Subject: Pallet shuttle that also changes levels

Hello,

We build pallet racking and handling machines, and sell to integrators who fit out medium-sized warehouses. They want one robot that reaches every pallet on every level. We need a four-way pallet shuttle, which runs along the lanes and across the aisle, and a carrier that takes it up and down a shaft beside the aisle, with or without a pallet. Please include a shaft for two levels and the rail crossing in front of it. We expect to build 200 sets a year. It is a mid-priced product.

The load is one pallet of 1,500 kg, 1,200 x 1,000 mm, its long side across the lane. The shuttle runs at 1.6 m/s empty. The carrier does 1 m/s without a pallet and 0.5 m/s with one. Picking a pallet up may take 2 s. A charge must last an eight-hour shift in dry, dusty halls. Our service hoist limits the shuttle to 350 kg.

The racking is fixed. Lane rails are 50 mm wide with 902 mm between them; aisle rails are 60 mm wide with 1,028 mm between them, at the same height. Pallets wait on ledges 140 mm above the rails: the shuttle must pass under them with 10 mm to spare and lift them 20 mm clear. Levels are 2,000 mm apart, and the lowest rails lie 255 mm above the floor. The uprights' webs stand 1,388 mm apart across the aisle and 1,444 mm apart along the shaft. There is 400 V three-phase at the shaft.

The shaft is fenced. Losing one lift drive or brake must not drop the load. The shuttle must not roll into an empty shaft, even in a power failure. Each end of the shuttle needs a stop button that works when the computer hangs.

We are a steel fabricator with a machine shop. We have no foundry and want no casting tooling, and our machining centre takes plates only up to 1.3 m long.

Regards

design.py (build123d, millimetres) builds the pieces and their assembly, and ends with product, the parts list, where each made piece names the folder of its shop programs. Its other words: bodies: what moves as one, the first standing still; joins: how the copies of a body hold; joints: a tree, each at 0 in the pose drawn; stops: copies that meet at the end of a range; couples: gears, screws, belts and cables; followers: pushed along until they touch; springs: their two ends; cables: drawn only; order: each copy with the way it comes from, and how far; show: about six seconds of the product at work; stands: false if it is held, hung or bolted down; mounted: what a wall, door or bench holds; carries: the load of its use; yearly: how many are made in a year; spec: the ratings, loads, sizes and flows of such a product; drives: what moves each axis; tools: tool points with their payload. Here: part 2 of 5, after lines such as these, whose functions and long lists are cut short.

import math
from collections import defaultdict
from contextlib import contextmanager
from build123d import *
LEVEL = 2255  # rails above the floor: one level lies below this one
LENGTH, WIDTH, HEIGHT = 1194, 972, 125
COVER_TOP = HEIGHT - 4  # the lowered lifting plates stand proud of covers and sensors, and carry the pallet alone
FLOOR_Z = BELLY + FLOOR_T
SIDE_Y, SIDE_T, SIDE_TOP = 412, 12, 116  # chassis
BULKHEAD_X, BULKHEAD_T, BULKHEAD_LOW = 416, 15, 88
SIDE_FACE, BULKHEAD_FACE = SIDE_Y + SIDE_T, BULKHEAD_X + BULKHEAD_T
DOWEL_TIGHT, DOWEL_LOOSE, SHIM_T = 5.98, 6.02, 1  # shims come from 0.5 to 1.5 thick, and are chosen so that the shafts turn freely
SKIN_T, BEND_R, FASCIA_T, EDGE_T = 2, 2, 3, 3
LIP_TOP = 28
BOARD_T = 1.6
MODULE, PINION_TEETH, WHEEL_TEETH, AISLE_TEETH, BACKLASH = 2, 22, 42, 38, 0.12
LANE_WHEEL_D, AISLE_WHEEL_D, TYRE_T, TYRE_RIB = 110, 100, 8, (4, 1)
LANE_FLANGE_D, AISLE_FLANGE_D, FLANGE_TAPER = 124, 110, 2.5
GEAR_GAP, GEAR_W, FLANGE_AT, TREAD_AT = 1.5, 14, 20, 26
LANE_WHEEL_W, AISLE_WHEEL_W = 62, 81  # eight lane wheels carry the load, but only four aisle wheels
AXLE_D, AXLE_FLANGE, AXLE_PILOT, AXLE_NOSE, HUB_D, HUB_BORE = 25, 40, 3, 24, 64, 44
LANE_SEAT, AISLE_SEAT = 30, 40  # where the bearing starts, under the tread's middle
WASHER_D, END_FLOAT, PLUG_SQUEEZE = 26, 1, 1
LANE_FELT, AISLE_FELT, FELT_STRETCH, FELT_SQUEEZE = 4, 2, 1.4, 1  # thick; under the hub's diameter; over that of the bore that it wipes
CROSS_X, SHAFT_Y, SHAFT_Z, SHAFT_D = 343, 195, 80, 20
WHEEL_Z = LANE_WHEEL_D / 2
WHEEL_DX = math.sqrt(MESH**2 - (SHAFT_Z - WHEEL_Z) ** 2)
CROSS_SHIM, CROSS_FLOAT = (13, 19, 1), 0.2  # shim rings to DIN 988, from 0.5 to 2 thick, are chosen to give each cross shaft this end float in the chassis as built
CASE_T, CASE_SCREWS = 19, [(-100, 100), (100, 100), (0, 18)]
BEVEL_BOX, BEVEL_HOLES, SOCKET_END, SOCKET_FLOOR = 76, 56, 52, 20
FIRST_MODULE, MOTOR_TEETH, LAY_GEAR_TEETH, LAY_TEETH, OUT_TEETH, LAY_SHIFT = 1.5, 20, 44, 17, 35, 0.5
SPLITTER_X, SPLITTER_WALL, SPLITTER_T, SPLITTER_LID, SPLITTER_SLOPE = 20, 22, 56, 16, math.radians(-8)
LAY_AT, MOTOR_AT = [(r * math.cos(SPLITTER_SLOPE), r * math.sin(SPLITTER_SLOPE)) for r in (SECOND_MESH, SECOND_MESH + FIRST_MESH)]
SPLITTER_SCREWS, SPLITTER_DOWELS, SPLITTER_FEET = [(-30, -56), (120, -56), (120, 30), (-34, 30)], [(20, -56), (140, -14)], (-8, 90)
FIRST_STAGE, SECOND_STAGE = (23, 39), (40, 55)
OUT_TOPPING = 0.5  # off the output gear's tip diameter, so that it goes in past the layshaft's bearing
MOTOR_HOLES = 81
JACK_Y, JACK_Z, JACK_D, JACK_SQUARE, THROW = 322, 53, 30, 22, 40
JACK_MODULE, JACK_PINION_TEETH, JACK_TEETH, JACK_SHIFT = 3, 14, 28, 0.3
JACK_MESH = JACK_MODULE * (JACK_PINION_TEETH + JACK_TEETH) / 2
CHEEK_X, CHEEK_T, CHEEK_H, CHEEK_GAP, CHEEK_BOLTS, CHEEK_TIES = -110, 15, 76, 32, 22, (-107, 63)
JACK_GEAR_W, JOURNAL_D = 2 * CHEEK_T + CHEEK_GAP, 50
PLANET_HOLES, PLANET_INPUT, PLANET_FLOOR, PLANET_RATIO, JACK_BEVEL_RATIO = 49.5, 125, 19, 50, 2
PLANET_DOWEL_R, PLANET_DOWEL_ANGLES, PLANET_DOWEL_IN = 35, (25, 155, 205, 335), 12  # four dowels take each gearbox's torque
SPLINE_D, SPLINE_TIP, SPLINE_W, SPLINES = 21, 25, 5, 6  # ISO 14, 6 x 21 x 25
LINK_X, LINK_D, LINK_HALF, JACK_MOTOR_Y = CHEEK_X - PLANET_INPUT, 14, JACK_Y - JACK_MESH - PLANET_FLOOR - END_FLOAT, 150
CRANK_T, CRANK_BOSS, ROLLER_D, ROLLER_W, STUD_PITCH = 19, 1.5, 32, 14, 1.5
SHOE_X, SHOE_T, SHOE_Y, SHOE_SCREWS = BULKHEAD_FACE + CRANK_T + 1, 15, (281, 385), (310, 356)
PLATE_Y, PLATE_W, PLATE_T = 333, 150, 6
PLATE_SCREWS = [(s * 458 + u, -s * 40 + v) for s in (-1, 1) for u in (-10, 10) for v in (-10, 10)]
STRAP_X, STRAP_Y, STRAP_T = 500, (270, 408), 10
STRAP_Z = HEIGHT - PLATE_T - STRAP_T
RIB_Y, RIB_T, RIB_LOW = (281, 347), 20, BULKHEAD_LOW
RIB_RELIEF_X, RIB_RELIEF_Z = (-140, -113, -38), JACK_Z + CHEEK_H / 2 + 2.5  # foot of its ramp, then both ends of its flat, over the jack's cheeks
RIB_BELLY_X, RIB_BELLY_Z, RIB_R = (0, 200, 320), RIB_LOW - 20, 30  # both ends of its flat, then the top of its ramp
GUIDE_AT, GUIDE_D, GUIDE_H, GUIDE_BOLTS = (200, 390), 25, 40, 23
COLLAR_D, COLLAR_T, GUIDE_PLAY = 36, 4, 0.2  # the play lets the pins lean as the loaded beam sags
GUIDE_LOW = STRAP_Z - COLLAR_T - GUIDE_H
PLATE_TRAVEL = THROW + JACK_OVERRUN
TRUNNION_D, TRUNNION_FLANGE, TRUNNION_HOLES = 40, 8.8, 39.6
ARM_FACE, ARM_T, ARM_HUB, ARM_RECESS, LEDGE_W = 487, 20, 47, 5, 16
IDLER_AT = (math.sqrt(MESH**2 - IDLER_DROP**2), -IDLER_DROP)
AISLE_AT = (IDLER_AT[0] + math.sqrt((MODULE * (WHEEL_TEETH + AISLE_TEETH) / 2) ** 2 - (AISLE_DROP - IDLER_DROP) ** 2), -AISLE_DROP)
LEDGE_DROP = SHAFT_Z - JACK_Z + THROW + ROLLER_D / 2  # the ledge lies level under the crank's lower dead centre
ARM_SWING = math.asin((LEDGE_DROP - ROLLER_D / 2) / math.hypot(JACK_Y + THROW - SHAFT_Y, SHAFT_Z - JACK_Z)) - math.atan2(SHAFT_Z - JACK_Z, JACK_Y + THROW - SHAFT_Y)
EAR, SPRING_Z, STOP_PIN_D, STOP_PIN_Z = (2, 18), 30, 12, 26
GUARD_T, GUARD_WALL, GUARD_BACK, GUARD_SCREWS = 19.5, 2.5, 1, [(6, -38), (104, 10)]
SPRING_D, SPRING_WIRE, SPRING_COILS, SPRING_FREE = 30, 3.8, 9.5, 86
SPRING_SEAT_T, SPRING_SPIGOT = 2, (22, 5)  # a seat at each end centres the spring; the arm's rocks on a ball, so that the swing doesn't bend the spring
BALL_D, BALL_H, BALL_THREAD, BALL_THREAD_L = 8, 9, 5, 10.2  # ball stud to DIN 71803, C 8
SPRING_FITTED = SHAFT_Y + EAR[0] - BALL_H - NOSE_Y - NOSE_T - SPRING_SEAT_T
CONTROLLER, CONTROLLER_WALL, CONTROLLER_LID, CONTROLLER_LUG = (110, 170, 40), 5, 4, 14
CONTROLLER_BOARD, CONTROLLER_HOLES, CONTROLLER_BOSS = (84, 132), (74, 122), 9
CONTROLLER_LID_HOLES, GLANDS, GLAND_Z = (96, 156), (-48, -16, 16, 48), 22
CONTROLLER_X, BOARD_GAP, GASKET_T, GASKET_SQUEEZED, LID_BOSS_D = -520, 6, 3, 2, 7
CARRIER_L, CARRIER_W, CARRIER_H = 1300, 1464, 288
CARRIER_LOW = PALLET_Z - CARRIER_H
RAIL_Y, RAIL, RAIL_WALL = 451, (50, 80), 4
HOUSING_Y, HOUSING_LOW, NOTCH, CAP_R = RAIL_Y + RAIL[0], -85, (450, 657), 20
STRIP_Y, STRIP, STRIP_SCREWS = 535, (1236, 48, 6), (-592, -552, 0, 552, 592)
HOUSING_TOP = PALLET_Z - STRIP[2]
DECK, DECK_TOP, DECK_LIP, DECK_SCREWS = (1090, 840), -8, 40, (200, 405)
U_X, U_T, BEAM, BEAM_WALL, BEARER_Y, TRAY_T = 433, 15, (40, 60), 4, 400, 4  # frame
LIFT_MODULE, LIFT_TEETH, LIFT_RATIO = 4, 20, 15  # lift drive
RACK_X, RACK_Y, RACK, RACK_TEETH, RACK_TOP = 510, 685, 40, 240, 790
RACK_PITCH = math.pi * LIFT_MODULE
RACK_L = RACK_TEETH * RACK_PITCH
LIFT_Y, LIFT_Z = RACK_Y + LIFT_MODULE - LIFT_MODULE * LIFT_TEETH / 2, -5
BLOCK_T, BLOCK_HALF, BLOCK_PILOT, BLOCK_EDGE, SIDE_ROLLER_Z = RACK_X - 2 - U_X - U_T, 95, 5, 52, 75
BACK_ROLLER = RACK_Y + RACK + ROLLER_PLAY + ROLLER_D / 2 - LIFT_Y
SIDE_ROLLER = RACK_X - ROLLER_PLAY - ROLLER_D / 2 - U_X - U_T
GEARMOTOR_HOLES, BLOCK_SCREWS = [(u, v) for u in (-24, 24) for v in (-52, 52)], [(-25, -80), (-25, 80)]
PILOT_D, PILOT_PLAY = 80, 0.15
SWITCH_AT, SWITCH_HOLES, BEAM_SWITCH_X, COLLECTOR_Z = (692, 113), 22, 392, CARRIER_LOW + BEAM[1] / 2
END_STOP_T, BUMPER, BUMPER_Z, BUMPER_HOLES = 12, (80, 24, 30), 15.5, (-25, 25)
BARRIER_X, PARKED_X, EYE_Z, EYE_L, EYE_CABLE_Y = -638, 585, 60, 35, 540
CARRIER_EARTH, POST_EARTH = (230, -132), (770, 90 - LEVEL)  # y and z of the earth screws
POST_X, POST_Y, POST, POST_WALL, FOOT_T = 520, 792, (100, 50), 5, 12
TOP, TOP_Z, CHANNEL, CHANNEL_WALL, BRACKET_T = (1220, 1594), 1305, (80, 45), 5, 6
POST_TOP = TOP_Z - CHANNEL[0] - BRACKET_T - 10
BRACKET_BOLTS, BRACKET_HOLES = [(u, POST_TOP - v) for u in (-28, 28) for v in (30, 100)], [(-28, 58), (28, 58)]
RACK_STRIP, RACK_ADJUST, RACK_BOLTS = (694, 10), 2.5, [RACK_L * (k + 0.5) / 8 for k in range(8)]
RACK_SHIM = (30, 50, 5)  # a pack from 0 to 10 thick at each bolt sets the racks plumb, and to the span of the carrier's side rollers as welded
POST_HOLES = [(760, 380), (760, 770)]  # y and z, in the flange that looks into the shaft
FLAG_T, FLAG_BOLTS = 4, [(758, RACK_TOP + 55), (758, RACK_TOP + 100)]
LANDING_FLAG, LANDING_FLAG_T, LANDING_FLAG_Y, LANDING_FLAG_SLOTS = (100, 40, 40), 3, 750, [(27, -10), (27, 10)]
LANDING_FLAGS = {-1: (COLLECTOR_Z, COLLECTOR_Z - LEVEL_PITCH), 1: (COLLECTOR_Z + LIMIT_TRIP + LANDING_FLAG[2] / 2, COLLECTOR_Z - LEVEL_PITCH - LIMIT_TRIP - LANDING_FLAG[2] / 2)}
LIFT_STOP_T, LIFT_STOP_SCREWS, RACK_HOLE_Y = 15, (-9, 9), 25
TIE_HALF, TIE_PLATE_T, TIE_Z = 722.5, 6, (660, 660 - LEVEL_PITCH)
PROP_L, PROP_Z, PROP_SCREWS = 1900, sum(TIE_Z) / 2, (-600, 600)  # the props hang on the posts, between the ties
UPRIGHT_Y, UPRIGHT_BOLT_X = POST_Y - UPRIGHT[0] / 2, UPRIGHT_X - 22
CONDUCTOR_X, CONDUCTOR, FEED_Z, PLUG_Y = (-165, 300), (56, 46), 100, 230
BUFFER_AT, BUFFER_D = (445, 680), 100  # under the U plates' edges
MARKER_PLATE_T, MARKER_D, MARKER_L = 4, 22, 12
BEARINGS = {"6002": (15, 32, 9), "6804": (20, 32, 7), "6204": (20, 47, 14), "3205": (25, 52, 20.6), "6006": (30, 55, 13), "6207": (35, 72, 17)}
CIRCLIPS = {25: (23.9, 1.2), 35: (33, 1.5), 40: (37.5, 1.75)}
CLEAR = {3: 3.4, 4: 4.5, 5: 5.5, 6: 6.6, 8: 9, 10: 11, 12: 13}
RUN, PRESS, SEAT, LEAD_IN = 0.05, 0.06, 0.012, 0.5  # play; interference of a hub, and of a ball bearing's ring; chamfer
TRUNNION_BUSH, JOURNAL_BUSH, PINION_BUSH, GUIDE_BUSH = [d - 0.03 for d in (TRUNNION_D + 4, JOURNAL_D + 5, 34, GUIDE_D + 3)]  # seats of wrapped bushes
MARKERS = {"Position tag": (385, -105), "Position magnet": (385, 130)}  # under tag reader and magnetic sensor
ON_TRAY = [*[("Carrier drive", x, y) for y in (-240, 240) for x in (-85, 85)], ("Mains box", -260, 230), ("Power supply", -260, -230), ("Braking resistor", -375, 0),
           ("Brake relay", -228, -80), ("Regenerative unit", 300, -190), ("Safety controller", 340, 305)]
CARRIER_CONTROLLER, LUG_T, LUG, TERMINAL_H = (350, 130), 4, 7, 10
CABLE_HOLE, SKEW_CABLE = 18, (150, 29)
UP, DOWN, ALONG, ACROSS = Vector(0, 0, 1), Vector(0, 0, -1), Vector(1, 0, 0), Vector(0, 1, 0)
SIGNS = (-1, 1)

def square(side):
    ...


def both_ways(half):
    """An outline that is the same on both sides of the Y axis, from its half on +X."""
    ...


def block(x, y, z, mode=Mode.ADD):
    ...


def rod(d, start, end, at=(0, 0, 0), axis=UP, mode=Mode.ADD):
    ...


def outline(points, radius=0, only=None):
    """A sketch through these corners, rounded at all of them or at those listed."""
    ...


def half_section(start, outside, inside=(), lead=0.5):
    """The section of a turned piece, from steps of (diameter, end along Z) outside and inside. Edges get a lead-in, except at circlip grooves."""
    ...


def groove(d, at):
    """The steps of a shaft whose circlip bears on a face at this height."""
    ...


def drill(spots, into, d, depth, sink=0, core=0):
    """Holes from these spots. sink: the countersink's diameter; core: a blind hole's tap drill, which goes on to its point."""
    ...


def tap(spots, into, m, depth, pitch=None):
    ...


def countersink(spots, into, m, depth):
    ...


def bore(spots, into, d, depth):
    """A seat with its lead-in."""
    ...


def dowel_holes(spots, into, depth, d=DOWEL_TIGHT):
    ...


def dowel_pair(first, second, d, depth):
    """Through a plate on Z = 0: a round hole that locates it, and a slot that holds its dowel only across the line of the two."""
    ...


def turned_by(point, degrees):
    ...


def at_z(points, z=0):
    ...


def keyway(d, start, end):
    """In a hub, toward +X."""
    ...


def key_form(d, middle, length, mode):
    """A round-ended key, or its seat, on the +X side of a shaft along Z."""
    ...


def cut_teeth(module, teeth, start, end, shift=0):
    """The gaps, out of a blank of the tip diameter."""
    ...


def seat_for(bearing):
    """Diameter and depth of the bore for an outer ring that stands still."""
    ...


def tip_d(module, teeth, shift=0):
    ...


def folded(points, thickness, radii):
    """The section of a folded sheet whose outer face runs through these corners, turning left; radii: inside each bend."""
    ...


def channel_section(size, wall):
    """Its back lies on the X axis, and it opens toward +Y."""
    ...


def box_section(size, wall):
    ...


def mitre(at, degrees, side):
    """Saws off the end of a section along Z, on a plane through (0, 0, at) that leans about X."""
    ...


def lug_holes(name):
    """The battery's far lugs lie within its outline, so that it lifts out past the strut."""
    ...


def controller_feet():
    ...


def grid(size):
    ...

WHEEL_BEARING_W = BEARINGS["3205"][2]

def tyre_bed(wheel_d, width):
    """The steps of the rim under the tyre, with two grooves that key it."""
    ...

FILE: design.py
def rim_section(wheel_d, flange_d, seat, width):
    """It holds the bearing. The flange tapers, so that it finds the next rail after a gap."""
    inside = [(HUB_D, seat + 0.3), (seat_for("3205")[0], seat + WHEEL_BEARING_W), (HUB_BORE, width)]
    with BuildSketch() as section:
        add(half_section(FLANGE_AT, [(flange_d, TREAD_AT), *tyre_bed(wheel_d, width)], inside).moved(Location(Plane.XZ).inverse()))
        if flange_d > wheel_d:
            add(outline([(wheel_d / 2, TREAD_AT), (flange_d / 2, TREAD_AT), (flange_d / 2, TREAD_AT - FLANGE_TAPER)]), mode=Mode.SUBTRACT)
        else:
            add(outline([(wheel_d / 2 - TYRE_T, TREAD_AT), (flange_d / 2, TREAD_AT), (flange_d / 2, TREAD_AT - FLANGE_TAPER)]))  # a sharp edge, on which the mould shuts
    return section.sketch.moved(Location(Plane.XZ))


def make_flanged_rim():
    with BuildPart() as rim:
        revolve(rim_section(LANE_WHEEL_D, LANE_FLANGE_D, LANE_SEAT, LANE_WHEEL_W), Axis.Z)
    return rim.part


def make_plain_rim():
    with BuildPart() as rim:
        revolve(rim_section(LANE_WHEEL_D, LANE_WHEEL_D - 6, LANE_SEAT, LANE_WHEEL_W), Axis.Z)
    return rim.part


def make_aisle_rim():
    with BuildPart() as rim:
        revolve(rim_section(AISLE_WHEEL_D, AISLE_FLANGE_D, AISLE_SEAT, AISLE_WHEEL_W), Axis.Z)
    return rim.part


def tyre(wheel_d, width):
    with BuildPart() as tread:
        revolve(half_section(TREAD_AT, [(wheel_d, width)], tyre_bed(wheel_d, width), lead=0), Axis.Z)
        rod(wheel_d, width - 0.5, width, mode=Mode.SUBTRACT)
        chamfer(tread.edges().group_by(Axis.Z)[-1].sort_by(SortBy.RADIUS)[-1], 1)
    return tread.part


def make_lane_tyre():
    return tyre(LANE_WHEEL_D, LANE_WHEEL_W)


def make_plain_tyre():
    """The same tread, from the mould that shuts on a plain rim."""
    return tyre(LANE_WHEEL_D, LANE_WHEEL_W)


def make_aisle_tyre():
    return tyre(AISLE_WHEEL_D, AISLE_WHEEL_W)


def make_pinion():
    with BuildPart() as pinion:
        revolve(half_section(0, [(23.5, GEAR_GAP), (tip_d(MODULE, PINION_TEETH), GEAR_GAP + GEAR_W)], [(SHAFT_D, GEAR_GAP + GEAR_W)], 0.3), Axis.Z)
        cut_teeth(MODULE, PINION_TEETH, GEAR_GAP, GEAR_GAP + GEAR_W)
        keyway(SHAFT_D, 0, GEAR_GAP + GEAR_W)
    return pinion.part


def make_end_washer():
    with BuildPart() as washer:
        revolve(half_section(0, [(WASHER_D, 4)], lead=0.3), Axis.Z)
        countersink([(0, 0, 4)], DOWN, 5, 4)
    return washer.part


CASE_BORE, GUARD_BORE = tip_d(MODULE, WHEEL_TEETH) + 3, tip_d(MODULE, AISLE_TEETH) + 2
FELT_RINGS = {"Lane felt ring": (HUB_D - FELT_STRETCH, CASE_BORE + FELT_SQUEEZE, LANE_FELT), "Aisle felt ring": (HUB_D - FELT_STRETCH, GUARD_BORE + FELT_SQUEEZE, AISLE_FELT)}


def make_wheel_gear_case():
    """Over a pinion and its two gears, greased for life. Felt rings on the wheels seal it, and a narrow gap round the pinion's washer. Y is up."""
    with BuildPart() as case:
        extrude(outline(both_ways([(111, 6), (111, 112)]), 8), CASE_T)
        drill([(s * WHEEL_DX, WHEEL_Z, 0) for s in SIGNS], UP, CASE_BORE, CASE_T)
        drill([(0, SHAFT_Z, 0)], UP, tip_d(MODULE, PINION_TEETH) + 3, GEAR_GAP + GEAR_W + 1)
        drill([(0, SHAFT_Z, 0)], UP, WASHER_D + 0.4, CASE_T)
        countersink(at_z(CASE_SCREWS, CASE_T), DOWN, 6, CASE_T)
    return case.part


# ================================================================ Shuttle: travel drive

SHAFT_OUT = GEAR_GAP + GEAR_W  # how far a shaft stands out through its pinion
CROSS_HALF, LONG_HALF = SIDE_FACE + SHAFT_OUT + CROSS_FLOAT / 2 - CROSS_SHIM[2], CROSS_X - SOCKET_FLOOR - END_FLOAT
AISLE_SHAFT_START = CROSS_X + SOCKET_FLOOR + END_FLOAT - ARM_FACE
# Keys on each shaft: middle, length.
CROSS_KEYS = [(-SHAFT_Y, 25), (-CROSS_HALF + 7, 14), (CROSS_HALF - 7, 14)]
LONG_KEYS = [(SPLITTER_X + 40, 25), (-LONG_HALF + 16.5, 25), (LONG_HALF - 16.5, 25)]
AISLE_KEYS = [(AISLE_SHAFT_START + 16.5, 25), (SHAFT_OUT - 7, 14)]
LINK_KEYS = [(JACK_MOTOR_Y, 20), (-LINK_HALF + 14, 20), (LINK_HALF - 14, 20)]


def seat_of(middle, length):
    """The short keys stand at a shaft's end, where their seat runs out."""
    run_out = math.copysign(3, middle) if length == 14 else 0
    return middle + run_out, length + 2 * abs(run_out)


def key_seats(d, keys):
    for key in keys:
        key_form(d, *seat_of(*key), Mode.SUBTRACT)


def shafting(d, half):
    """Ground bar with a lead-in at each end."""
    revolve(half_section(-half, [(d, half)], lead=LEAD_IN), Axis.Z)


def make_cross_shaft():
    with BuildPart() as shaft:
        shafting(SHAFT_D, CROSS_HALF)
        key_seats(SHAFT_D, CROSS_KEYS)
        for s in SIGNS:
            tap([(0, 0, s * CROSS_HALF)], DOWN * s, 5, 11)
    return shaft.part


def make_long_shaft():
    with BuildPart() as shaft:
        shafting(SHAFT_D, LONG_HALF)
        key_seats(SHAFT_D, LONG_KEYS)
    return shaft.part


def make_aisle_shaft():
    with BuildPart() as shaft:
        revolve(half_section(AISLE_SHAFT_START, [(SHAFT_D, BULKHEAD_X - ARM_FACE - 4), (23.5, BULKHEAD_X - ARM_FACE), (SHAFT_D, SHAFT_OUT)]), Axis.Z)
        key_seats(SHAFT_D, AISLE_KEYS)
        tap([(0, 0, SHAFT_OUT)], DOWN, 5, 11)
    return shaft.part


SPLITTER_FOOT, SPLITTER_TOP = FLOOR_Z + SHIM_T - SHAFT_Z, COVER_TOP - SKIN_T - 0.5 - SHAFT_Z


def splitter_outline():
    return outline([(-42, SPLITTER_FOOT), (151, SPLITTER_FOOT), (151, SPLITTER_TOP), (-42, SPLITTER_TOP)], 5)


def make_splitter_case():
    """X across the shuttle from the long shaft, Y up, Z from the motor's face."""
    with BuildPart() as case:
        extrude(splitter_outline(), SPLITTER_T)
        with BuildSketch(Plane.XY.offset(SPLITTER_WALL)):
            for at, d in (((0, 0), tip_d(MODULE, OUT_TEETH, -LAY_SHIFT) + 1.5), (LAY_AT, tip_d(FIRST_MODULE, LAY_GEAR_TEETH) + 4), (MOTOR_AT, 44)):
                with Locations(at):
                    Circle(d / 2)
        extrude(amount=SPLITTER_T, mode=Mode.SUBTRACT)
        bore([(0, 0, SPLITTER_WALL)], DOWN, *seat_for("6006"))
        bore([(*LAY_AT, SPLITTER_WALL)], DOWN, *seat_for("6002"))
        drill([(*LAY_AT, SPLITTER_WALL)], DOWN, 24, BEARINGS["6002"][2] + 1)
        drill([(0, 0, 0)], UP, 44, SPLITTER_WALL)
        drill([(*MOTOR_AT, 0)], UP, 36, SPLITTER_WALL)
        bore([(*MOTOR_AT, 0)], UP, 80, 3.5)
        tap([(MOTOR_AT[0] + u, MOTOR_AT[1] + v, 0) for u, v in square(MOTOR_HOLES)], UP, 6, 12)
        tap(at_z(SPLITTER_SCREWS, SPLITTER_T), DOWN, 6, 16)
        dowel_holes(at_z(SPLITTER_DOWELS, SPLITTER_T), DOWN, 10)
        tap([(u, SPLITTER_FOOT, SPLITTER_T / 2) for u in SPLITTER_FEET], ACROSS, 6, 13)
    return case.part


def make_splitter_lid():
    with BuildPart() as lid:
        extrude(splitter_outline(), SPLITTER_LID)
        bore([(0, 0, 0)], UP, *seat_for("6006"))
        drill([(0, 0, 0)], UP, 44, SPLITTER_LID)
        bore([(*LAY_AT, 0)], UP, *seat_for("6002"))
        drill([(*LAY_AT, 0)], UP, 24, BEARINGS["6002"][2] + 1)
        drill(at_z(SPLITTER_SCREWS), UP, CLEAR[6], SPLITTER_LID)
        dowel_pair(*SPLITTER_DOWELS, DOWEL_LOOSE, SPLITTER_LID)
    return lid.part


def make_motor_pinion():
    with BuildPart() as pinion:
        revolve(half_section(FIRST_STAGE[0], [(tip_d(FIRST_MODULE, MOTOR_TEETH), FIRST_STAGE[1])], [(16, FIRST_STAGE[1])], 0.3), Axis.Z)
        cut_teeth(FIRST_MODULE, MOTOR_TEETH, *FIRST_STAGE)
        keyway(16, *FIRST_STAGE)
    return pinion.part


def make_lay_gear():
    with BuildPart() as gear:
        revolve(half_section(FIRST_STAGE[0], [(tip_d(FIRST_MODULE, LAY_GEAR_TEETH), FIRST_STAGE[1])], [(SHAFT_D, FIRST_STAGE[1])], 0.3), Axis.Z)
        cut_teeth(FIRST_MODULE, LAY_GEAR_TEETH, *FIRST_STAGE)
        keyway(SHAFT_D, *FIRST_STAGE)
    return gear.part


LAY_KEY = (FIRST_STAGE[0] + 7.5, 14)


def make_layshaft():
    d, _, width = BEARINGS["6002"]
    with BuildPart() as shaft:
        revolve(half_section(SPLITTER_WALL - width, [(d + SEAT, SPLITTER_WALL), (SHAFT_D + 0.03, FIRST_STAGE[1]), (tip_d(MODULE, LAY_TEETH, LAY_SHIFT), SECOND_STAGE[1]), (SHAFT_D, SPLITTER_T), (d + SEAT, SPLITTER_T + width)], lead=0.3), Axis.Z)
        cut_teeth(MODULE, LAY_TEETH, FIRST_STAGE[1], SECOND_STAGE[1], LAY_SHIFT)
        key_form(SHAFT_D, *LAY_KEY, Mode.SUBTRACT)
    return shaft.part


def make_output_gear():
    d, _, width = BEARINGS["6006"]
    start, end = SPLITTER_WALL - width, SPLITTER_T + width
    with BuildPart() as gear:
        revolve(half_section(start, [(d + SEAT, SPLITTER_WALL), (34, SECOND_STAGE[0]), (tip_d(MODULE, OUT_TEETH, -LAY_SHIFT) - OUT_TOPPING, SECOND_STAGE[1]), (34, SPLITTER_T), (d + SEAT, end)], [(SHAFT_D, end)], 0.3), Axis.Z)
        cut_teeth(MODULE, OUT_TEETH, *SECOND_STAGE, -LAY_SHIFT)
        keyway(SHAFT_D, start, end)
    return gear.part


# ================================================================ Shuttle: swing arms for the aisle wheels

def swing_arm(side):
    """X from the pivot toward the wheel, Y up, the wheel's face at Z = 0 and the rest toward Z = -side. The crank's roller presses its ledge, which is hardened and ground."""
    back = DOWN * side
    ledge = lambda along, under: turned_by((along, -LEDGE_DROP - under), math.degrees(ARM_SWING))
    with BuildPart() as arm:
        with BuildSketch() as plate:
            corners = [(EAR[0], -64), (EAR[1], -64), (EAR[1], -33), (45, -33), ledge(115, 13), ledge(168, 13), ledge(168, 0), (165, 10), (4, 28), (EAR[0], 0)]
            add(outline(corners, 9, [corners[2], corners[3], corners[7]]))
            Circle(30)
            fillet([v for v in plate.vertices() if abs(math.hypot(v.X, v.Y) - 30) < 0.01], 9)
        extrude(amount=ARM_T, dir=back)
        rod(60, 0, ARM_HUB, axis=back)
        extrude(outline([ledge(115, 0), ledge(115, 13), ledge(168, 13), ledge(168, 0)]), ARM_T + LEDGE_W, dir=back)
        drill([(0, 0, 0)], back, 53, ARM_RECESS)
        drill([(0, 0, 0)], back, TRUNNION_BUSH, ARM_HUB)
        chamfer([edge for edge in arm.edges().filter_by(GeomType.CIRCLE) if abs(edge.radius - TRUNNION_BUSH / 2) < 0.01], LEAD_IN)
        bore(at_z([IDLER_AT, AISLE_AT]), back, AXLE_D, AXLE_PILOT + 0.2)
        drill(at_z([IDLER_AT, AISLE_AT]), back, 12, ARM_T)
        drill([(EAR[0], SPRING_Z - SHAFT_Z, -side * ARM_T / 2)], ALONG, BALL_THREAD, EAR[1] - EAR[0])
        tap(at_z(GUARD_SCREWS), back, 4, 8)
    return arm.part


def make_left_arm():
    return swing_arm(1)


def make_right_arm():
    return swing_arm(-1)


GUARD_ROOMS = [((0, 0), tip_d(MODULE, PINION_TEETH) + 2), (IDLER_AT, tip_d(MODULE, WHEEL_TEETH) + 2), (AISLE_AT, GUARD_BORE)]


def guard_outline():
    ends = [(Vector(*at), d / 2 + GUARD_WALL) for at, d in GUARD_ROOMS[1:]]
    way = ends[1][0] - ends[0][0]
    lean = math.degrees(math.acos((ends[0][1] - ends[1][1]) / way.length))
    with BuildSketch() as plan:
        for at, d in GUARD_ROOMS:
            with Locations(at):
                Circle(d / 2 + GUARD_WALL)
        add(outline([tuple(at + way.normalized().rotate(Axis.Z, s * lean) * r)[:2] for s in SIGNS for at, r in ends[::s]]))
        add(outline([(-2, -46), (40, -46), (40, 22), (-2, 22)], 8))
    return plan.sketch


def make_guard_back():
    """Between the arm and its gear guard, which it closes."""
    with BuildPart() as back:
        extrude(guard_outline(), GUARD_BACK)
        for spots, d in (([(0, 0)], TRUNNION_D + 0.5), ([IDLER_AT], IDLER_FLANGE + 0.5), ([AISLE_AT], AXLE_FLANGE + 0.5), (GUARD_SCREWS, CLEAR[4])):
            drill(at_z(spots), UP, d, GUARD_BACK)
    return back.part


def gear_guard(side):
    """On a driven arm's face, over pinion, idler and the wheel's gear; it keeps fingers out and grease in. A felt ring on the wheel seals it."""
    out = UP * side
    with BuildPart() as guard:
        extrude(guard_outline().moved(Pos(out * GUARD_BACK)), GUARD_T - GUARD_BACK, dir=out)
        with BuildSketch() as pocket:
            for at, d in GUARD_ROOMS:
                with Locations(at):
                    Circle(d / 2)
            fillet([v for v in pocket.vertices() if abs(math.dist((v.X, v.Y), IDLER_AT) - GUARD_ROOMS[1][1] / 2) < 0.01], 1.5)
        extrude(pocket.sketch, IDLER_END + 0.5, dir=out, mode=Mode.SUBTRACT)
        for at, d in (((0, 0), WASHER_D + 0.7), (IDLER_AT, 24.7), (AISLE_AT, GUARD_BORE)):
            drill(at_z([at]), out, d, GUARD_T)
        countersink(at_z(GUARD_SCREWS, side * GUARD_T), -out, 4, GUARD_T)
    return guard.part


def make_left_gear_guard():
    return gear_guard(1)


def make_right_gear_guard():
    return gear_guard(-1)


def make_trunnion():
    """Z counts from the arm's outer face."""
    start, face, (seat, width) = BULKHEAD_X - ARM_FACE, BULKHEAD_FACE - ARM_FACE, seat_for("6804")
    journal = [(d - RUN if d == TRUNNION_D else d, z) for d, z in [*groove(TRUNNION_D, 0.2 - ARM_RECESS), (TRUNNION_D, 0)]]
    with BuildPart() as trunnion:
        revolve(half_section(start, [(TRUNNION_D - 0.02, face), (74, face + TRUNNION_FLANGE), *journal], [(seat, start + width), (28, -width), (seat, 0)]), Axis.Z)
        countersink(at_z(square(TRUNNION_HOLES), face + TRUNNION_FLANGE), DOWN, 6, TRUNNION_FLANGE)
    return trunnion.part


IDLER_SEAT, IDLER_FLANGE = GEAR_GAP + 2, 28
IDLER_END = IDLER_SEAT + BEARINGS["6204"][2]


def make_idler():
    with BuildPart() as gear:
        revolve(half_section(GEAR_GAP, [(tip_d(MODULE, WHEEL_TEETH), IDLER_END)], [(41, IDLER_SEAT), (BEARINGS["6204"][1] - SEAT, IDLER_END)], 0.3), Axis.Z)
        cut_teeth(MODULE, WHEEL_TEETH, GEAR_GAP, IDLER_END)
    return gear.part


def make_idler_pin():
    with BuildPart() as pin:
        revolve(half_section(-AXLE_PILOT, [(AXLE_D - 0.02, 0), (IDLER_FLANGE, IDLER_SEAT), (BEARINGS["6204"][0], IDLER_END)], lead=0.3), Axis.Z)
        drill([(0, 0, IDLER_END)], DOWN, CLEAR[12], IDLER_END + AXLE_PILOT)
    return pin.part


def make_arm_spring():
    with BuildPart() as spring:
        rod(SPRING_D, 0, SPRING_FITTED)
        rod(SPRING_D - 2 * SPRING_WIRE, 0, SPRING_FITTED, mode=Mode.SUBTRACT)
    return spring.part


def make_spring_seat():
    """The spring stands on Z = 0, round the spigot. The cone in its back takes the ball, whose middle then lies in that plane; the hole takes grease or a screw."""
    with BuildPart() as seat:
        revolve(half_section(-SPRING_SEAT_T, [(SPRING_D, 0), SPRING_SPIGOT], lead=0.3), Axis.Z)
        drill([(0, 0, -SPRING_SEAT_T)], UP, CLEAR[4], SPRING_SEAT_T + SPRING_SPIGOT[1], sink=2 * SPRING_SEAT_T + BALL_D * math.sqrt(2))
    return seat.part


# ================================================================ Shuttle: jack

JACK_HALF, JACK_KEY = BULKHEAD_FACE + CRANK_T - 0.5, (CHEEK_X + JACK_GEAR_W / 2, 56)


def make_jack_shaft():
    with BuildPart() as shaft:
        shafting(JACK_D, JACK_HALF)
        with BuildSketch() as flats:
            Circle(JACK_D)
            Rectangle(JACK_SQUARE - RUN, JACK_SQUARE - RUN, mode=Mode.SUBTRACT)
        for s in SIGNS:
            extrude(flats.sketch.moved(Pos(0, 0, s * BULKHEAD_FACE)), CRANK_T, dir=UP * s, mode=Mode.SUBTRACT)
        key_form(JACK_D, *JACK_KEY, Mode.SUBTRACT)
    return shaft.part


def make_crank():
    hub, eye = 24, 13
    lean = math.asin((hub - eye) / THROW)
    with BuildPart() as crank:
        with BuildSketch(Plane.XY.offset(CRANK_BOSS)):
            Circle(hub)
            with Locations((THROW, 0)):
                Circle(eye)
            add(outline([(x + r * math.sin(lean), s * r * math.cos(lean)) for x, r, s in ((0, hub, -1), (THROW, eye, -1), (THROW, eye, 1), (0, hub, 1))]))
        extrude(amount=CRANK_T - CRANK_BOSS)
        rod(37, 0, CRANK_T)
        with BuildSketch():
            RectangleRounded(JACK_SQUARE, JACK_SQUARE, 1)
        extrude(amount=CRANK_T, mode=Mode.SUBTRACT)
        drill([(THROW, 0, CRANK_T)], DOWN, 12, CRANK_T)
        drill([(-hub, 0, (CRANK_T + CRANK_BOSS) / 2)], ALONG, 8, hub - JACK_SQUARE / 2)
    return crank.part


def cheek_plate(pinion_bore, outer):
    """X from the jack shaft toward the side plate. outer: the face from which bushes and gearbox go in."""
    nose, shoulder, foot, into = CHEEK_TIES[0] - 12, -JACK_MESH - 34, SIDE_Y - SHIM_T - JACK_Y, DOWN if outer else UP
    half = [(foot, CHEEK_H / 2), (shoulder, CHEEK_H / 2), (nose, 10)]
    extrude(outline([*half, *[(x, -y) for x, y in reversed(half)]]), CHEEK_T)
    bore([(0, 0, outer)], into, JOURNAL_BUSH, CHEEK_T)
    bore([(-JACK_MESH, 0, outer)], into, pinion_bore, CHEEK_T)
    tap([(foot, s * CHEEK_BOLTS, CHEEK_T / 2) for s in SIGNS], -ALONG, 8, 16)


PLANET_DOWELS = [turned_by((PLANET_DOWEL_R, 0), degrees) for degrees in PLANET_DOWEL_ANGLES]


def make_gearbox_cheek():
    with BuildPart() as cheek:
        cheek_plate(55, 0)
        countersink([(u - JACK_MESH, v, CHEEK_T) for u, v in square(PLANET_HOLES)], DOWN, 5, CHEEK_T)
        drill([(u - JACK_MESH, v, 0) for u, v in PLANET_DOWELS], UP, DOWEL_TIGHT, CHEEK_T)
        drill([(x, 0, CHEEK_T) for x in CHEEK_TIES], DOWN, 8, CHEEK_T)
    return cheek.part


def make_bush_cheek():
    with BuildPart() as cheek:
        cheek_plate(PINION_BUSH, CHEEK_T)
        drill([(x, 0, CHEEK_T) for x in CHEEK_TIES], DOWN, CLEAR[8], CHEEK_T)
    return cheek.part


def make_cheek_spacer():
    with BuildPart() as spacer:
        revolve(half_section(0, [(18, CHEEK_GAP)]), Axis.Z)
        drill([(0, 0, CHEEK_GAP)], DOWN, CLEAR[8], CHEEK_GAP)
    return spacer.part


JACK_GEAR_FACES, JACK_PINION_FACES = (CHEEK_T + 1, CHEEK_T + CHEEK_GAP - 1), (CHEEK_T + 0.5, CHEEK_T + CHEEK_GAP - 0.3)


def make_jack_gear():
    """Z counts from the gearbox's flange."""
    (start, end), journal = JACK_GEAR_FACES, JOURNAL_D - RUN
    with BuildPart() as gear:
        revolve(half_section(0, [(journal, start - 0.85), (JOURNAL_D + 10, start), (tip_d(JACK_MODULE, JACK_TEETH, -JACK_SHIFT), end), (JOURNAL_D + 10, end + 0.85), (journal, JACK_GEAR_W)], [(JACK_D, JACK_GEAR_W)]), Axis.Z)
        cut_teeth(JACK_MODULE, JACK_TEETH, start, end, -JACK_SHIFT)
        keyway(JACK_D, 0, JACK_GEAR_W)
    return gear.part


def spline_bars(play):
    """Each crosses the axis, and makes two splines or their grooves."""
    with BuildSketch() as bars:
        for k in range(SPLINES // 2):
            Rectangle(SPLINE_TIP + 10 * play, SPLINE_W + play, rotation=360 / SPLINES * k)
    return bars.sketch


def make_jack_pinion():
    start, end = JACK_PINION_FACES
    with BuildPart() as pinion:
        revolve(half_section(start, [(tip_d(JACK_MODULE, JACK_PINION_TEETH, JACK_SHIFT), end), (30 - RUN, JACK_GEAR_W)], [(SPLINE_D, JACK_GEAR_W)]), Axis.Z)
        cut_teeth(JACK_MODULE, JACK_PINION_TEETH, start, end, JACK_SHIFT)
        extrude(spline_bars(0.03), JACK_GEAR_W, mode=Mode.SUBTRACT)
    return pinion.part


def make_link_shaft():
    with BuildPart() as shaft:
        shafting(LINK_D, LINK_HALF)
        key_seats(LINK_D, LINK_KEYS)
    return shaft.part

def make_lifting_plate():
    end = LENGTH / 2
    with BuildPart() as plate:
        corners = both_ways([(end, -PLATE_W / 2), (end, -32), (end - 7, -22), (end - 7, 22), (end, 32), (end, PLATE_W / 2)])
        extrude(outline(corners, 6), PLATE_T)
        countersink(at_z(PLATE_SCREWS, PLATE_T), DOWN, 5, PLATE_T)
    return plate.part


def make_lifting_strap():
    """Under the far lifting plate, in the shuttle's own X and Y."""
    with BuildPart() as strap:
        with BuildSketch():
            add(outline(both_ways([(STRAP_X, STRAP_Y[0]), (STRAP_X, STRAP_Y[1])]), 6))
            with Locations((0, (RIB_Y[0] + RIB_T + RIB_Y[1]) / 2)), GridLocations(200, 0, 4, 1):
                SlotOverall(160, 26, mode=Mode.SUBTRACT)
        extrude(amount=STRAP_T)
        drill([(x, PLATE_Y + y, STRAP_T) for x, y in PLATE_SCREWS], DOWN, 5, STRAP_T)
        countersink([(s * (SHOE_X + SHOE_T / 2), y, STRAP_T) for s in SIGNS for y in SHOE_SCREWS], DOWN, 8, STRAP_T)
        countersink([(s * GUIDE_AT[0], GUIDE_AT[1], STRAP_T) for s in SIGNS], DOWN, 10, STRAP_T)
    return strap.part


def make_lifting_rib():
    """X is the shuttle's own, on both sides. It is relieved over the cross shafts, and over the jack gear and its cheeks, behind which a belly stiffens it."""
    end, (ramp_foot, *relief), (*belly, ramp_top) = SHOE_X - 14, RIB_RELIEF_X, RIB_BELLY_X
    bends = [(ramp_foot, RIB_LOW), *[(x, RIB_RELIEF_Z) for x in relief], *[(x, RIB_BELLY_Z) for x in belly], (ramp_top, RIB_LOW)]
    with BuildPart() as rib:
        with BuildSketch():
            add(outline([*bends, *both_ways([(end, RIB_LOW), (end, STRAP_Z)])], RIB_R, bends))
            with Locations(*[(s * CROSS_X, SHAFT_Z - 8) for s in SIGNS]):
                Circle(SHAFT_D / 2 + 10, mode=Mode.SUBTRACT)
        extrude(amount=RIB_T)
    return rib.part


def make_lifting_shoe():
    """X across the shuttle; it hangs under the strap from Y = 0, and the crank's roller runs on its foot."""
    foot = JACK_Z + ROLLER_D / 2 - STRAP_Z
    with BuildPart() as shoe:
        extrude(outline([(SHOE_Y[0], foot), (SHOE_Y[1], foot), (SHOE_Y[1], 0), (SHOE_Y[0], 0)], 2), SHOE_T)
        tap([(y, 0, SHOE_T / 2) for y in SHOE_SCREWS], -ACROSS, 8, 15)
    return shoe.part


def make_guide_pin():
    """Its collar is drawn against the strap, and stands on the guide block when the plate is down."""
    clip, d = GUIDE_LOW - STRAP_Z - PLATE_TRAVEL, GUIDE_D - GUIDE_PLAY
    with BuildPart() as pin:
        revolve(half_section(clip - 4.5, [(d, clip - 1.3), (CIRCLIPS[GUIDE_D][0], clip), (d, -COLLAR_T), (COLLAR_D, 0)]), Axis.Z)
        tap([(0, 0, 0)], DOWN, 10, 23)
    return pin.part


def make_guide_block():
    back = SIDE_Y - GUIDE_AT[1]
    with BuildPart() as guide:
        extrude(outline(both_ways([(32, -21), (32, back)]), 8, [(32, -21), (-32, -21)]), GUIDE_H)
        bore([(0, 0, GUIDE_H)], DOWN, GUIDE_BUSH, GUIDE_H)
        tap([(s * GUIDE_BOLTS, back, GUIDE_H / 2) for s in SIGNS], -ACROSS, 8, 16)
    return guide.part


# ================================================================ Controller

def controller_room():
    x, y, corner = CONTROLLER[0] / 2 - CONTROLLER_WALL, CONTROLLER[1] / 2 - CONTROLLER_WALL, 14
    return outline(both_ways([(x - corner, -y), (x, corner - y), (x, y - corner), (x - corner, y)]), 10)


def make_controller_gasket():
    with BuildPart() as gasket:
        with BuildSketch():
            RectangleRounded(*CONTROLLER[:2], 7)
            add(controller_room(), mode=Mode.SUBTRACT)
        extrude(amount=GASKET_T)
        drill(at_z(grid(CONTROLLER_LID_HOLES), GASKET_T), DOWN, LID_BOSS_D + 0.4, GASKET_T)
    return gasket.part


def make_controller_case():
    """The lid is screwed down on four bosses, which set the gasket's squeeze."""
    length, width, height = CONTROLLER
    with BuildPart() as case:
        with BuildSketch():
            RectangleRounded(length, width + 2 * CONTROLLER_LUG, 7)
        extrude(amount=LUG_T)
        with BuildSketch():
            RectangleRounded(length, width, 7)
        extrude(amount=height)
        extrude(controller_room().moved(Pos(0, 0, CONTROLLER_BOSS)), height, mode=Mode.SUBTRACT)
        for spot in at_z(grid(CONTROLLER_LID_HOLES), height):
            rod(LID_BOSS_D, 0, GASKET_SQUEEZED, spot)
        tap(at_z(grid(CONTROLLER_LID_HOLES), height + GASKET_SQUEEZED), DOWN, 4, 10)
        tap(at_z(grid(CONTROLLER_HOLES), CONTROLLER_BOSS), DOWN, 3, 5)
        drill(at_z(controller_feet(), LUG_T), DOWN, CLEAR[4], LUG_T)
        drill([(length / 2, y, GLAND_Z) for y in GLANDS], -ALONG, 16, CONTROLLER_WALL)
    return case.part


def make_controller_lid():
    with BuildPart() as lid:
        with BuildSketch():
            RectangleRounded(*CONTROLLER[:2], 7)
        extrude(amount=CONTROLLER_LID)
        drill(at_z(grid(CONTROLLER_LID_HOLES), CONTROLLER_LID), DOWN, CLEAR[4], CONTROLLER_LID)
    return lid.part


def make_controller_board():
    with BuildPart() as board:
        with BuildSketch():
            Rectangle(*CONTROLLER_BOARD)
        extrude(amount=BOARD_T)
        drill(at_z(grid(CONTROLLER_HOLES), BOARD_T), DOWN, 3.2, BOARD_T)
    return board.part


# ================================================================ Carrier

PALLET_BEAM_Z = HOUSING_TOP - SKIN_T - BEAM[0] / 2
OUTER_BEAM_Y = CARRIER_W / 2 - SKIN_T - BEAM[0] / 2


def make_u_plate():
    """X across the carrier, Y up."""
    deck, edge, top, seat = DECK_TOP - SKIN_T, CARRIER_W / 2 - SKIN_T, HOUSING_TOP - SKIN_T, PALLET_BEAM_Z - BEAM[0] / 2
    beam_side, wall = STRIP_Y + BEAM[1] / 2, STRIP_Y - BEAM[1] / 2
    drives = [(s * LIFT_Y, LIFT_Z, s) for s in SIGNS]
    with BuildPart() as plate:
        with BuildSketch():
            add(outline(both_ways([(edge, CARRIER_LOW), (edge, top - 4), (edge - 4, top), (beam_side, top), (beam_side, seat), (wall, seat), (wall, 0), (HOUSING_Y, -4),
                                   (HOUSING_Y, -RAIL[1]), (RAIL_Y, -RAIL[1]), (RAIL_Y, deck)])))
            with Locations((0, (deck + CARRIER_LOW) / 2)), GridLocations(250, 0, 3, 1):
                SlotOverall(200, 76, mode=Mode.SUBTRACT)
        extrude(amount=U_T)
        drill([(x, z, U_T) for x, z, _ in drives], DOWN, PILOT_D, U_T)
        drill([(x + u, z + v, U_T) for x, z, _ in drives for u, v in GEARMOTOR_HOLES], DOWN, CLEAR[10], U_T)
        drill([(x + s * u, z + v, U_T) for x, z, s in drives for u, v in BLOCK_SCREWS], DOWN, 10, U_T)
        drill([(-SWITCH_AT[0] + s * SWITCH_HOLES, SWITCH_AT[1], U_T) for s in SIGNS], DOWN, 5, U_T)
        drill([(-SWITCH_AT[0], SWITCH_AT[1], U_T), *[(s * EYE_CABLE_Y, EYE_Z, U_T) for s in SIGNS]], DOWN, CABLE_HOLE, U_T)
        drill([(-CARRIER_EARTH[0], CARRIER_EARTH[1], U_T)], DOWN, 5, U_T)
    return plate.part


def make_carrier_rail():
    with BuildPart() as rail:
        extrude(box_section(RAIL, RAIL_WALL), RAIL_LENGTHS["Carrier rail"] / 2, both=True)
    return rail.part


def make_end_stop():
    """Welded round three sides of the rail; X across the carrier, Y up. Its bumper meets the shuttle where side plate and strike block stand behind the fascia."""
    middle, outside, low = SIDE_Y + SIDE_T / 2, HOUSING_Y - 2, -RAIL[1] - 20
    inside = middle - BUMPER[0] / 2 - 6
    corners = [(inside, LIP_TOP), (outside, LIP_TOP), (outside, 0), (RAIL_Y, 0), (RAIL_Y, -RAIL[1]), (outside, -RAIL[1]), (outside, low), (RAIL_Y - 20, low), (inside, -10)]
    with BuildPart() as stop:
        extrude(outline(corners, 4, [*corners[:2], *corners[-3:]]), END_STOP_T)
        drill([(middle + u, BUMPER_Z, END_STOP_T) for u in BUMPER_HOLES], DOWN, CLEAR[6], END_STOP_T)
    return stop.part


def make_pallet_beam():
    with BuildPart() as beam:
        extrude(box_section(BEAM[::-1], BEAM_WALL), CARRIER_L / 2 - 10, both=True)
        drill([(0, BEAM[0] / 2, x) for x in STRIP_SCREWS], -ACROSS, 4, BEAM_WALL)
    return beam.part


def make_frame_beam():
    with BuildPart() as beam:
        extrude(box_section(BEAM, BEAM_WALL), U_X, both=True)
        drill([(DECK_SCREWS[1] - BEARER_Y, BEAM[1] / 2, s * DECK_SCREWS[0]) for s in SIGNS], -ACROSS, 4, BEAM_WALL)
    return beam.part


def make_collector_beam():
    with BuildPart() as beam:
        extrude(box_section(BEAM, BEAM_WALL), U_X, both=True)
        drill([(BEAM[0] / 2, 0, x) for x in (*CONDUCTOR_X, -BEAM_SWITCH_X, BEAM_SWITCH_X)], -ALONG, 20, BEAM[0])
        drill([(BEAM[0] / 2, 0, e * BEAM_SWITCH_X + s * SWITCH_HOLES) for e in SIGNS for s in SIGNS], -ALONG, 5, BEAM_WALL)
        drill([(BEAM[0] / 2, 0, x + s * 42) for x in CONDUCTOR_X for s in SIGNS], -ALONG, 4, BEAM_WALL)
    return beam.part


def make_tray():
    with BuildPart() as tray:
        with BuildSketch():
            Rectangle(2 * U_X, 2 * OUTER_BEAM_Y - BEAM[0])
        extrude(amount=TRAY_T)
        drill([(x + u, y + v, TRAY_T) for name, x, y in ON_TRAY for u, v in lug_holes(name)], DOWN, 4, TRAY_T)
        drill([(CARRIER_CONTROLLER[0] + u, CARRIER_CONTROLLER[1] + v, TRAY_T) for u, v in controller_feet()], DOWN, 4, TRAY_T)
    return tray.part


def make_deck():
    half = DECK[0] / 2
    with BuildPart() as deck:
        extrude(folded([(half, -DECK_LIP), (half, 0), (-half, 0), (-half, -DECK_LIP)], SKIN_T, (BEND_R, BEND_R)).moved(Location(Plane.XZ)), DECK[1] / 2, both=True)
        drill([(e * DECK_SCREWS[0], s * DECK_SCREWS[1], 0) for e in SIGNS for s in SIGNS], DOWN, CLEAR[4], SKIN_T)
        drill(at_z(MARKERS.values()), DOWN, MARKER_D + 0.4, SKIN_T)
    return deck.part


def side_housing(eyes):
    """As the far one stands, in the carrier's own coordinates. Its ends are notched for the posts."""
    outside, end, low = CARRIER_W / 2, CARRIER_L / 2, HOUSING_TOP - SKIN_T
    with BuildPart() as housing:
        extrude(folded([(outside, HOUSING_LOW), (outside, HOUSING_TOP), (HOUSING_Y, HOUSING_TOP), (HOUSING_Y, 1)], SKIN_T, (BEND_R, BEND_R)).moved(Location(Plane.YZ)), end, both=True)
        for s in SIGNS:
            corners = [(s * NOTCH[0], NOTCH[1]), (s * end, NOTCH[1]), (s * end, NOTCH[1] - 40), (s * (end + 9), NOTCH[1] - 40), (s * (end + 9), outside + 9), (s * NOTCH[0], outside + 9)]
            extrude(outline(corners, CAP_R + SKIN_T, corners[1:2]), 200, both=True, mode=Mode.SUBTRACT)
            block((s * 210, s * 430), (outside - SKIN_T, outside), (HOUSING_LOW + 10, HOUSING_LOW + 15), Mode.SUBTRACT)
        drill([(x, STRIP_Y, HOUSING_TOP) for x in STRIP_SCREWS], DOWN, CLEAR[4], HOUSING_TOP - low)
        drill([(x, HOUSING_Y, EYE_Z) for x in eyes], ACROSS, 12.4, SKIN_T)
    return housing.part


def make_housing():
    return side_housing([BARRIER_X])


def make_near_housing():
    return side_housing([-BARRIER_X, -PARKED_X])


def housing_end(side):
    """Closes the far housing at X = side; it is cut away round the bearing block and the pinion."""
    end = CARRIER_L / 2
    with BuildPart() as cap:
        path = [(side * end, HOUSING_Y + SKIN_T + BEND_R), (side * end, NOTCH[1]), (side * NOTCH[0], NOTCH[1])]
        extrude(folded(path[::side], SKIN_T, (CAP_R,)).moved(Pos(0, 0, HOUSING_LOW)), HOUSING_TOP - SKIN_T - HOUSING_LOW)
        block((side * NOTCH[0], side * (RACK_X + RACK + 5)), (NOTCH[1] - SKIN_T, NOTCH[1]), (HOUSING_LOW, LIFT_Z + 100), Mode.SUBTRACT)
    return cap.part


def make_left_housing_end():
    return housing_end(1)


def make_right_housing_end():
    return housing_end(-1)


def make_pallet_strip():
    with BuildPart() as strip:
        with BuildSketch():
            RectangleRounded(*STRIP[:2], 3)
        extrude(amount=STRIP[2])
        countersink([(x, 0, STRIP[2]) for x in STRIP_SCREWS], DOWN, 4, STRIP[2])
    return strip.part


def make_bearing_block():
    """X toward the rack, Z out from the U plate. Its nose reaches into the post and carries the backing roller."""
    seat, width = seat_for("6207")
    half = [(-46, BLOCK_HALF), (BLOCK_EDGE, BLOCK_HALF), (BLOCK_EDGE, 30), (BACK_ROLLER + 18, 18)]
    corners = [*half, *[(x, -y) for x, y in reversed(half)]]
    with BuildPart() as housing:
        extrude(outline(corners, 11), BLOCK_T)
        block((CARRIER_W / 2 - LIFT_Y - 5, 150), (-50, 50), (0, POST_X - POST[0] / 2 + POST_WALL + 5 - U_X - U_T), Mode.SUBTRACT)
        rod(PILOT_D - PILOT_PLAY, -BLOCK_PILOT, 0)
        drill([(0, 0, BLOCK_T)], DOWN, 64, BLOCK_T + BLOCK_PILOT)
        bore([(0, 0, BLOCK_T)], DOWN, seat, width)
        bore([(0, 0, -BLOCK_PILOT)], UP, seat, width)
        drill(at_z(GEARMOTOR_HOLES + BLOCK_SCREWS, BLOCK_T), DOWN, CLEAR[10], BLOCK_T)
        drill([(BACK_ROLLER, 0, BLOCK_T)], DOWN, 12, BLOCK_T)
        tap([(BLOCK_EDGE, s * SIDE_ROLLER_Z, SIDE_ROLLER) for s in SIGNS], -ALONG, 12, 20, STUD_PITCH)
    return housing.part


LIFT_KEY, LIFT_FACES = (-39, 40), (RACK_X - U_X - U_T, RACK_X + RACK - 1 - U_X - U_T)


def make_pinion_shaft():
    """Z counts from the U plate's outer face."""
    d, (start, end) = BEARINGS["6207"][0], LIFT_FACES
    with BuildPart() as shaft:
        revolve(half_section(-63, [(30, -10), *groove(d, -BLOCK_PILOT - 1.6), (d + SEAT, BLOCK_T), (44, start), (tip_d(LIFT_MODULE, LIFT_TEETH), end)]), Axis.Z)
        cut_teeth(LIFT_MODULE, LIFT_TEETH, start, end)
        key_form(30, *LIFT_KEY, Mode.SUBTRACT)
    return shaft.part


# ================================================================ Shaft

RACK_LOW = RACK_TOP - RACK_L
STRIP_BOLT_Z = [RACK_LOW + z for z in RACK_BOLTS]


def landing_flag_screws(end):
    return [(LANDING_FLAG_Y + u, z + v) for z in LANDING_FLAGS[end] for u, v in LANDING_FLAG_SLOTS]


def post(side):
    """Its back lies on the X axis, and Z counts from the rails. The flange at X = side looks into the shaft."""
    with BuildPart() as channel:
        extrude(channel_section(POST, POST_WALL).moved(Pos(0, 0, FOOT_T - LEVEL)), POST_TOP + LEVEL - FOOT_T)
        drill([(0, 0, z) for z in TIE_Z], ACROSS, CLEAR[10], POST_WALL)
        drill([(u, 0, z) for u, z in BRACKET_BOLTS], ACROSS, CLEAR[10], POST_WALL)
        drill([(0, 0, PROP_Z + z) for z in PROP_SCREWS], ACROSS, 5, POST_WALL)
        drill([(side * POST[0] / 2, POST_Y - y, z) for y, z in [*FLAG_BOLTS, *landing_flag_screws(side), *[POST_EARTH] * (side < 0)]], -ALONG * side, 5, POST_WALL)
        drill([(side * POST[0] / 2, POST_Y - y, z) for y, z in POST_HOLES], -ALONG * side, CLEAR[10], POST_WALL)
    return channel.part


def make_left_post():
    return post(1)


def make_right_post():
    return post(-1)


def make_rack_strip():
    """Welded into the post; X from its free edge to the post's web. Slots let each rack be set to a gauge bar once the posts stand."""
    with BuildPart() as strip:
        with BuildSketch():
            add(outline([(0, RACK_LOW), (POST_Y - POST_WALL - RACK_STRIP[0], RACK_LOW), (POST_Y - POST_WALL - RACK_STRIP[0], RACK_TOP), (0, RACK_TOP)]))
            with Locations(*[(RACK_Y + RACK_HOLE_Y - RACK_STRIP[0], z) for z in STRIP_BOLT_Z]):
                SlotCenterToCenter(2 * RACK_ADJUST, CLEAR[10], mode=Mode.SUBTRACT)
        extrude(amount=RACK_STRIP[1])
    return strip.part


def make_rack_shim():
    """Y up."""
    width, height, thickness = RACK_SHIM
    with BuildPart() as sheet:
        with BuildSketch():
            RectangleRounded(width, height, 3)
            with Locations((0, -height / 2)):
                SlotCenterToCenter(height, CLEAR[10], rotation=90, mode=Mode.SUBTRACT)
        extrude(amount=thickness)
    return sheet.part


def make_gear_rack():
    """Along X, with its teeth's tips at Y = 0. Each end is half a gap, so that a further length keeps the pitch."""
    slope, deep = math.tan(math.radians(20)), 2.25 * LIFT_MODULE
    half = RACK_PITCH / 4 + BACKLASH / 2
    gap = both_ways([(half + slope * LIFT_MODULE, 0), (half - slope * (deep - LIFT_MODULE), -deep)])
    with BuildPart() as rack:
        with BuildSketch():
            teeth = [(min(max(k * RACK_PITCH + x, 0), RACK_L), y) for k in range(RACK_TEETH + 1) for x, y in reversed([gap[0], gap[1], gap[2], gap[3]])]
            add(outline([(0, -RACK), *teeth[1:-1], (RACK_L, -RACK)]))
        extrude(amount=RACK / 2, both=True)
        tap([(x, -RACK_HOLE_Y, RACK / 2) for x in RACK_BOLTS], DOWN, 10, 23)
        for x, into in ((0, ALONG), (RACK_L, -ALONG)):
            tap([(x, -RACK_HOLE_Y, z) for z in LIFT_STOP_SCREWS], into, 10, 19)
    return rack.part


def make_lift_stop():
    """On the rack's top end, where it reaches over the bearing block. X from the rack's middle, Y from the line of its holes."""
    outside = RACK / 2 + RACK_SHIM[2] + RACK_STRIP[1]
    with BuildPart() as stop:
        extrude(outline([(-50, -35), (outside, -35), (outside, 15), (-50, 15)], 5), LIFT_STOP_T)
        drill([(x, 0, LIFT_STOP_T) for x in LIFT_STOP_SCREWS], DOWN, CLEAR[10], LIFT_STOP_T)
    return stop.part


def make_post_foot():
    """In the shaft's own X and Y, less the post's place."""
    with BuildPart() as foot:
        with BuildSketch():
            RectangleRounded(250, 230, 12)
        extrude(amount=FOOT_T)
        drill([(s * 100, 92, FOOT_T) for s in SIGNS], DOWN, 18, FOOT_T)
        drill([(s * (POST_X - BUFFER_AT[0]), BUFFER_AT[1] - POST_Y + 50, FOOT_T) for s in SIGNS], DOWN, 12, FOOT_T)
    return foot.part


def make_limit_flag():
    """X from the post's web into the shaft, Y from the rack's top. It ends the slow service run, which alone may pass the top landing's final limit."""
    corners = [(18, 2), (131, 2), (131, 47), (110, 47), (110, 32), (50, 32), (50, 125), (18, 125)]
    with BuildPart() as flag:
        with BuildSketch():
            add(outline(corners, 5))
            with Locations(*[(POST_Y - y, z - RACK_TOP) for y, z in FLAG_BOLTS]):
                SlotOverall(22, CLEAR[5], rotation=90, mode=Mode.SUBTRACT)
        extrude(amount=FLAG_T)
    return flag.part


def make_landing_flag():
    """X from the post's flange into the shaft."""
    reach, foot, height = LANDING_FLAG
    with BuildPart() as flag:
        extrude(folded([(0, foot), (0, 0), (reach, 0)], LANDING_FLAG_T, (LANDING_FLAG_T,)), height / 2, both=True)
        with BuildSketch(Plane.YZ), Locations(*LANDING_FLAG_SLOTS):
            SlotOverall(11, CLEAR[5], rotation=90)
        extrude(amount=LANDING_FLAG_T, mode=Mode.SUBTRACT)
    return flag.part


def make_top_bracket():
    """Its upright leg lies behind the post's web, at Y below 0, and Z counts from the rails."""
    top = TOP_Z - CHANNEL[0]
    with BuildPart() as bracket:
        extrude(folded([(100, top), (-BRACKET_T, top), (-BRACKET_T, POST_TOP - 125)], BRACKET_T, (8,)).moved(Location(Plane.YZ)), POST[0] / 2, both=True)
        drill([(u, -BRACKET_T, z) for u, z in BRACKET_BOLTS], ACROSS, CLEAR[10], BRACKET_T)
        drill(at_z(BRACKET_HOLES, top), DOWN, 14, BRACKET_T)
    return bracket.part


def frame_side(length):
    extrude(channel_section(CHANNEL, CHANNEL_WALL), length / 2, both=True)
    for s in SIGNS:
        mitre(s * length / 2, -45 * s, s)


def make_top_side():
    with BuildPart() as channel:
        frame_side(TOP[0])
    return channel.part


def make_top_cross():
    with BuildPart() as channel:
        frame_side(TOP[1])
    return channel.part


BRACE_HALF = (TOP[0] / 2 - CHANNEL[1]) * math.sqrt(2)


def make_long_brace():
    with BuildPart() as channel:
        extrude(channel_section(CHANNEL, CHANNEL_WALL), BRACE_HALF + CHANNEL[1], both=True)
        for s in SIGNS:
            mitre(s * BRACE_HALF - CHANNEL[1] / 2, 45, s)
    return channel.part


def half_brace(side):
    """Front and rear half open the same way, so their mitres differ."""
    with BuildPart() as channel:
        extrude(channel_section(CHANNEL, CHANNEL_WALL).moved(Pos(0, 0, CHANNEL[1] / 2)), BRACE_HALF + CHANNEL[1])
        mitre(BRACE_HALF - side * CHANNEL[1] / 2, 45 * side, 1)
    return channel.part


def make_half_brace():
    return half_brace(-1)


def make_rear_half_brace():
    return half_brace(1)


def tie():
    extrude(channel_section(CHANNEL, CHANNEL_WALL), TIE_HALF, both=True)
    drill([(0, 0, s * x) for s in SIGNS for x in (POST_X, UPRIGHT_BOLT_X)], ACROSS, CLEAR[10], CHANNEL_WALL)


def make_side_tie():
    with BuildPart() as channel:
        tie()
    return channel.part


def make_conductor_tie():
    with BuildPart() as channel:
        tie()
        drill([(0, 0, x) for x in CONDUCTOR_X], ACROSS, CLEAR[8], CHANNEL_WALL)
    return channel.part


def make_prop():
    """It hangs on a post's outer side, and stands under the carrier's outer beam while anyone works below."""
    with BuildPart() as prop:
        extrude(box_section(BEAM[::-1], BEAM_WALL), PROP_L / 2, both=True)
        drill([(0, BEAM[0] / 2, z) for z in PROP_SCREWS], -ACROSS, CLEAR[5], BEAM[0])
    return prop.part


def make_tie_plate():
    """Welded on a tie's end, it lies on the upright's web. X from the tie's back outward, Y up."""
    inside, outside = UPRIGHT_Y + 8 - POST_Y, CHANNEL[1]
    with BuildPart() as plate:
        extrude(outline([(inside, -110), (outside, -110), (outside, 70), (10, 110), (inside, 110)], 3), TIE_PLATE_T)
    return plate.part
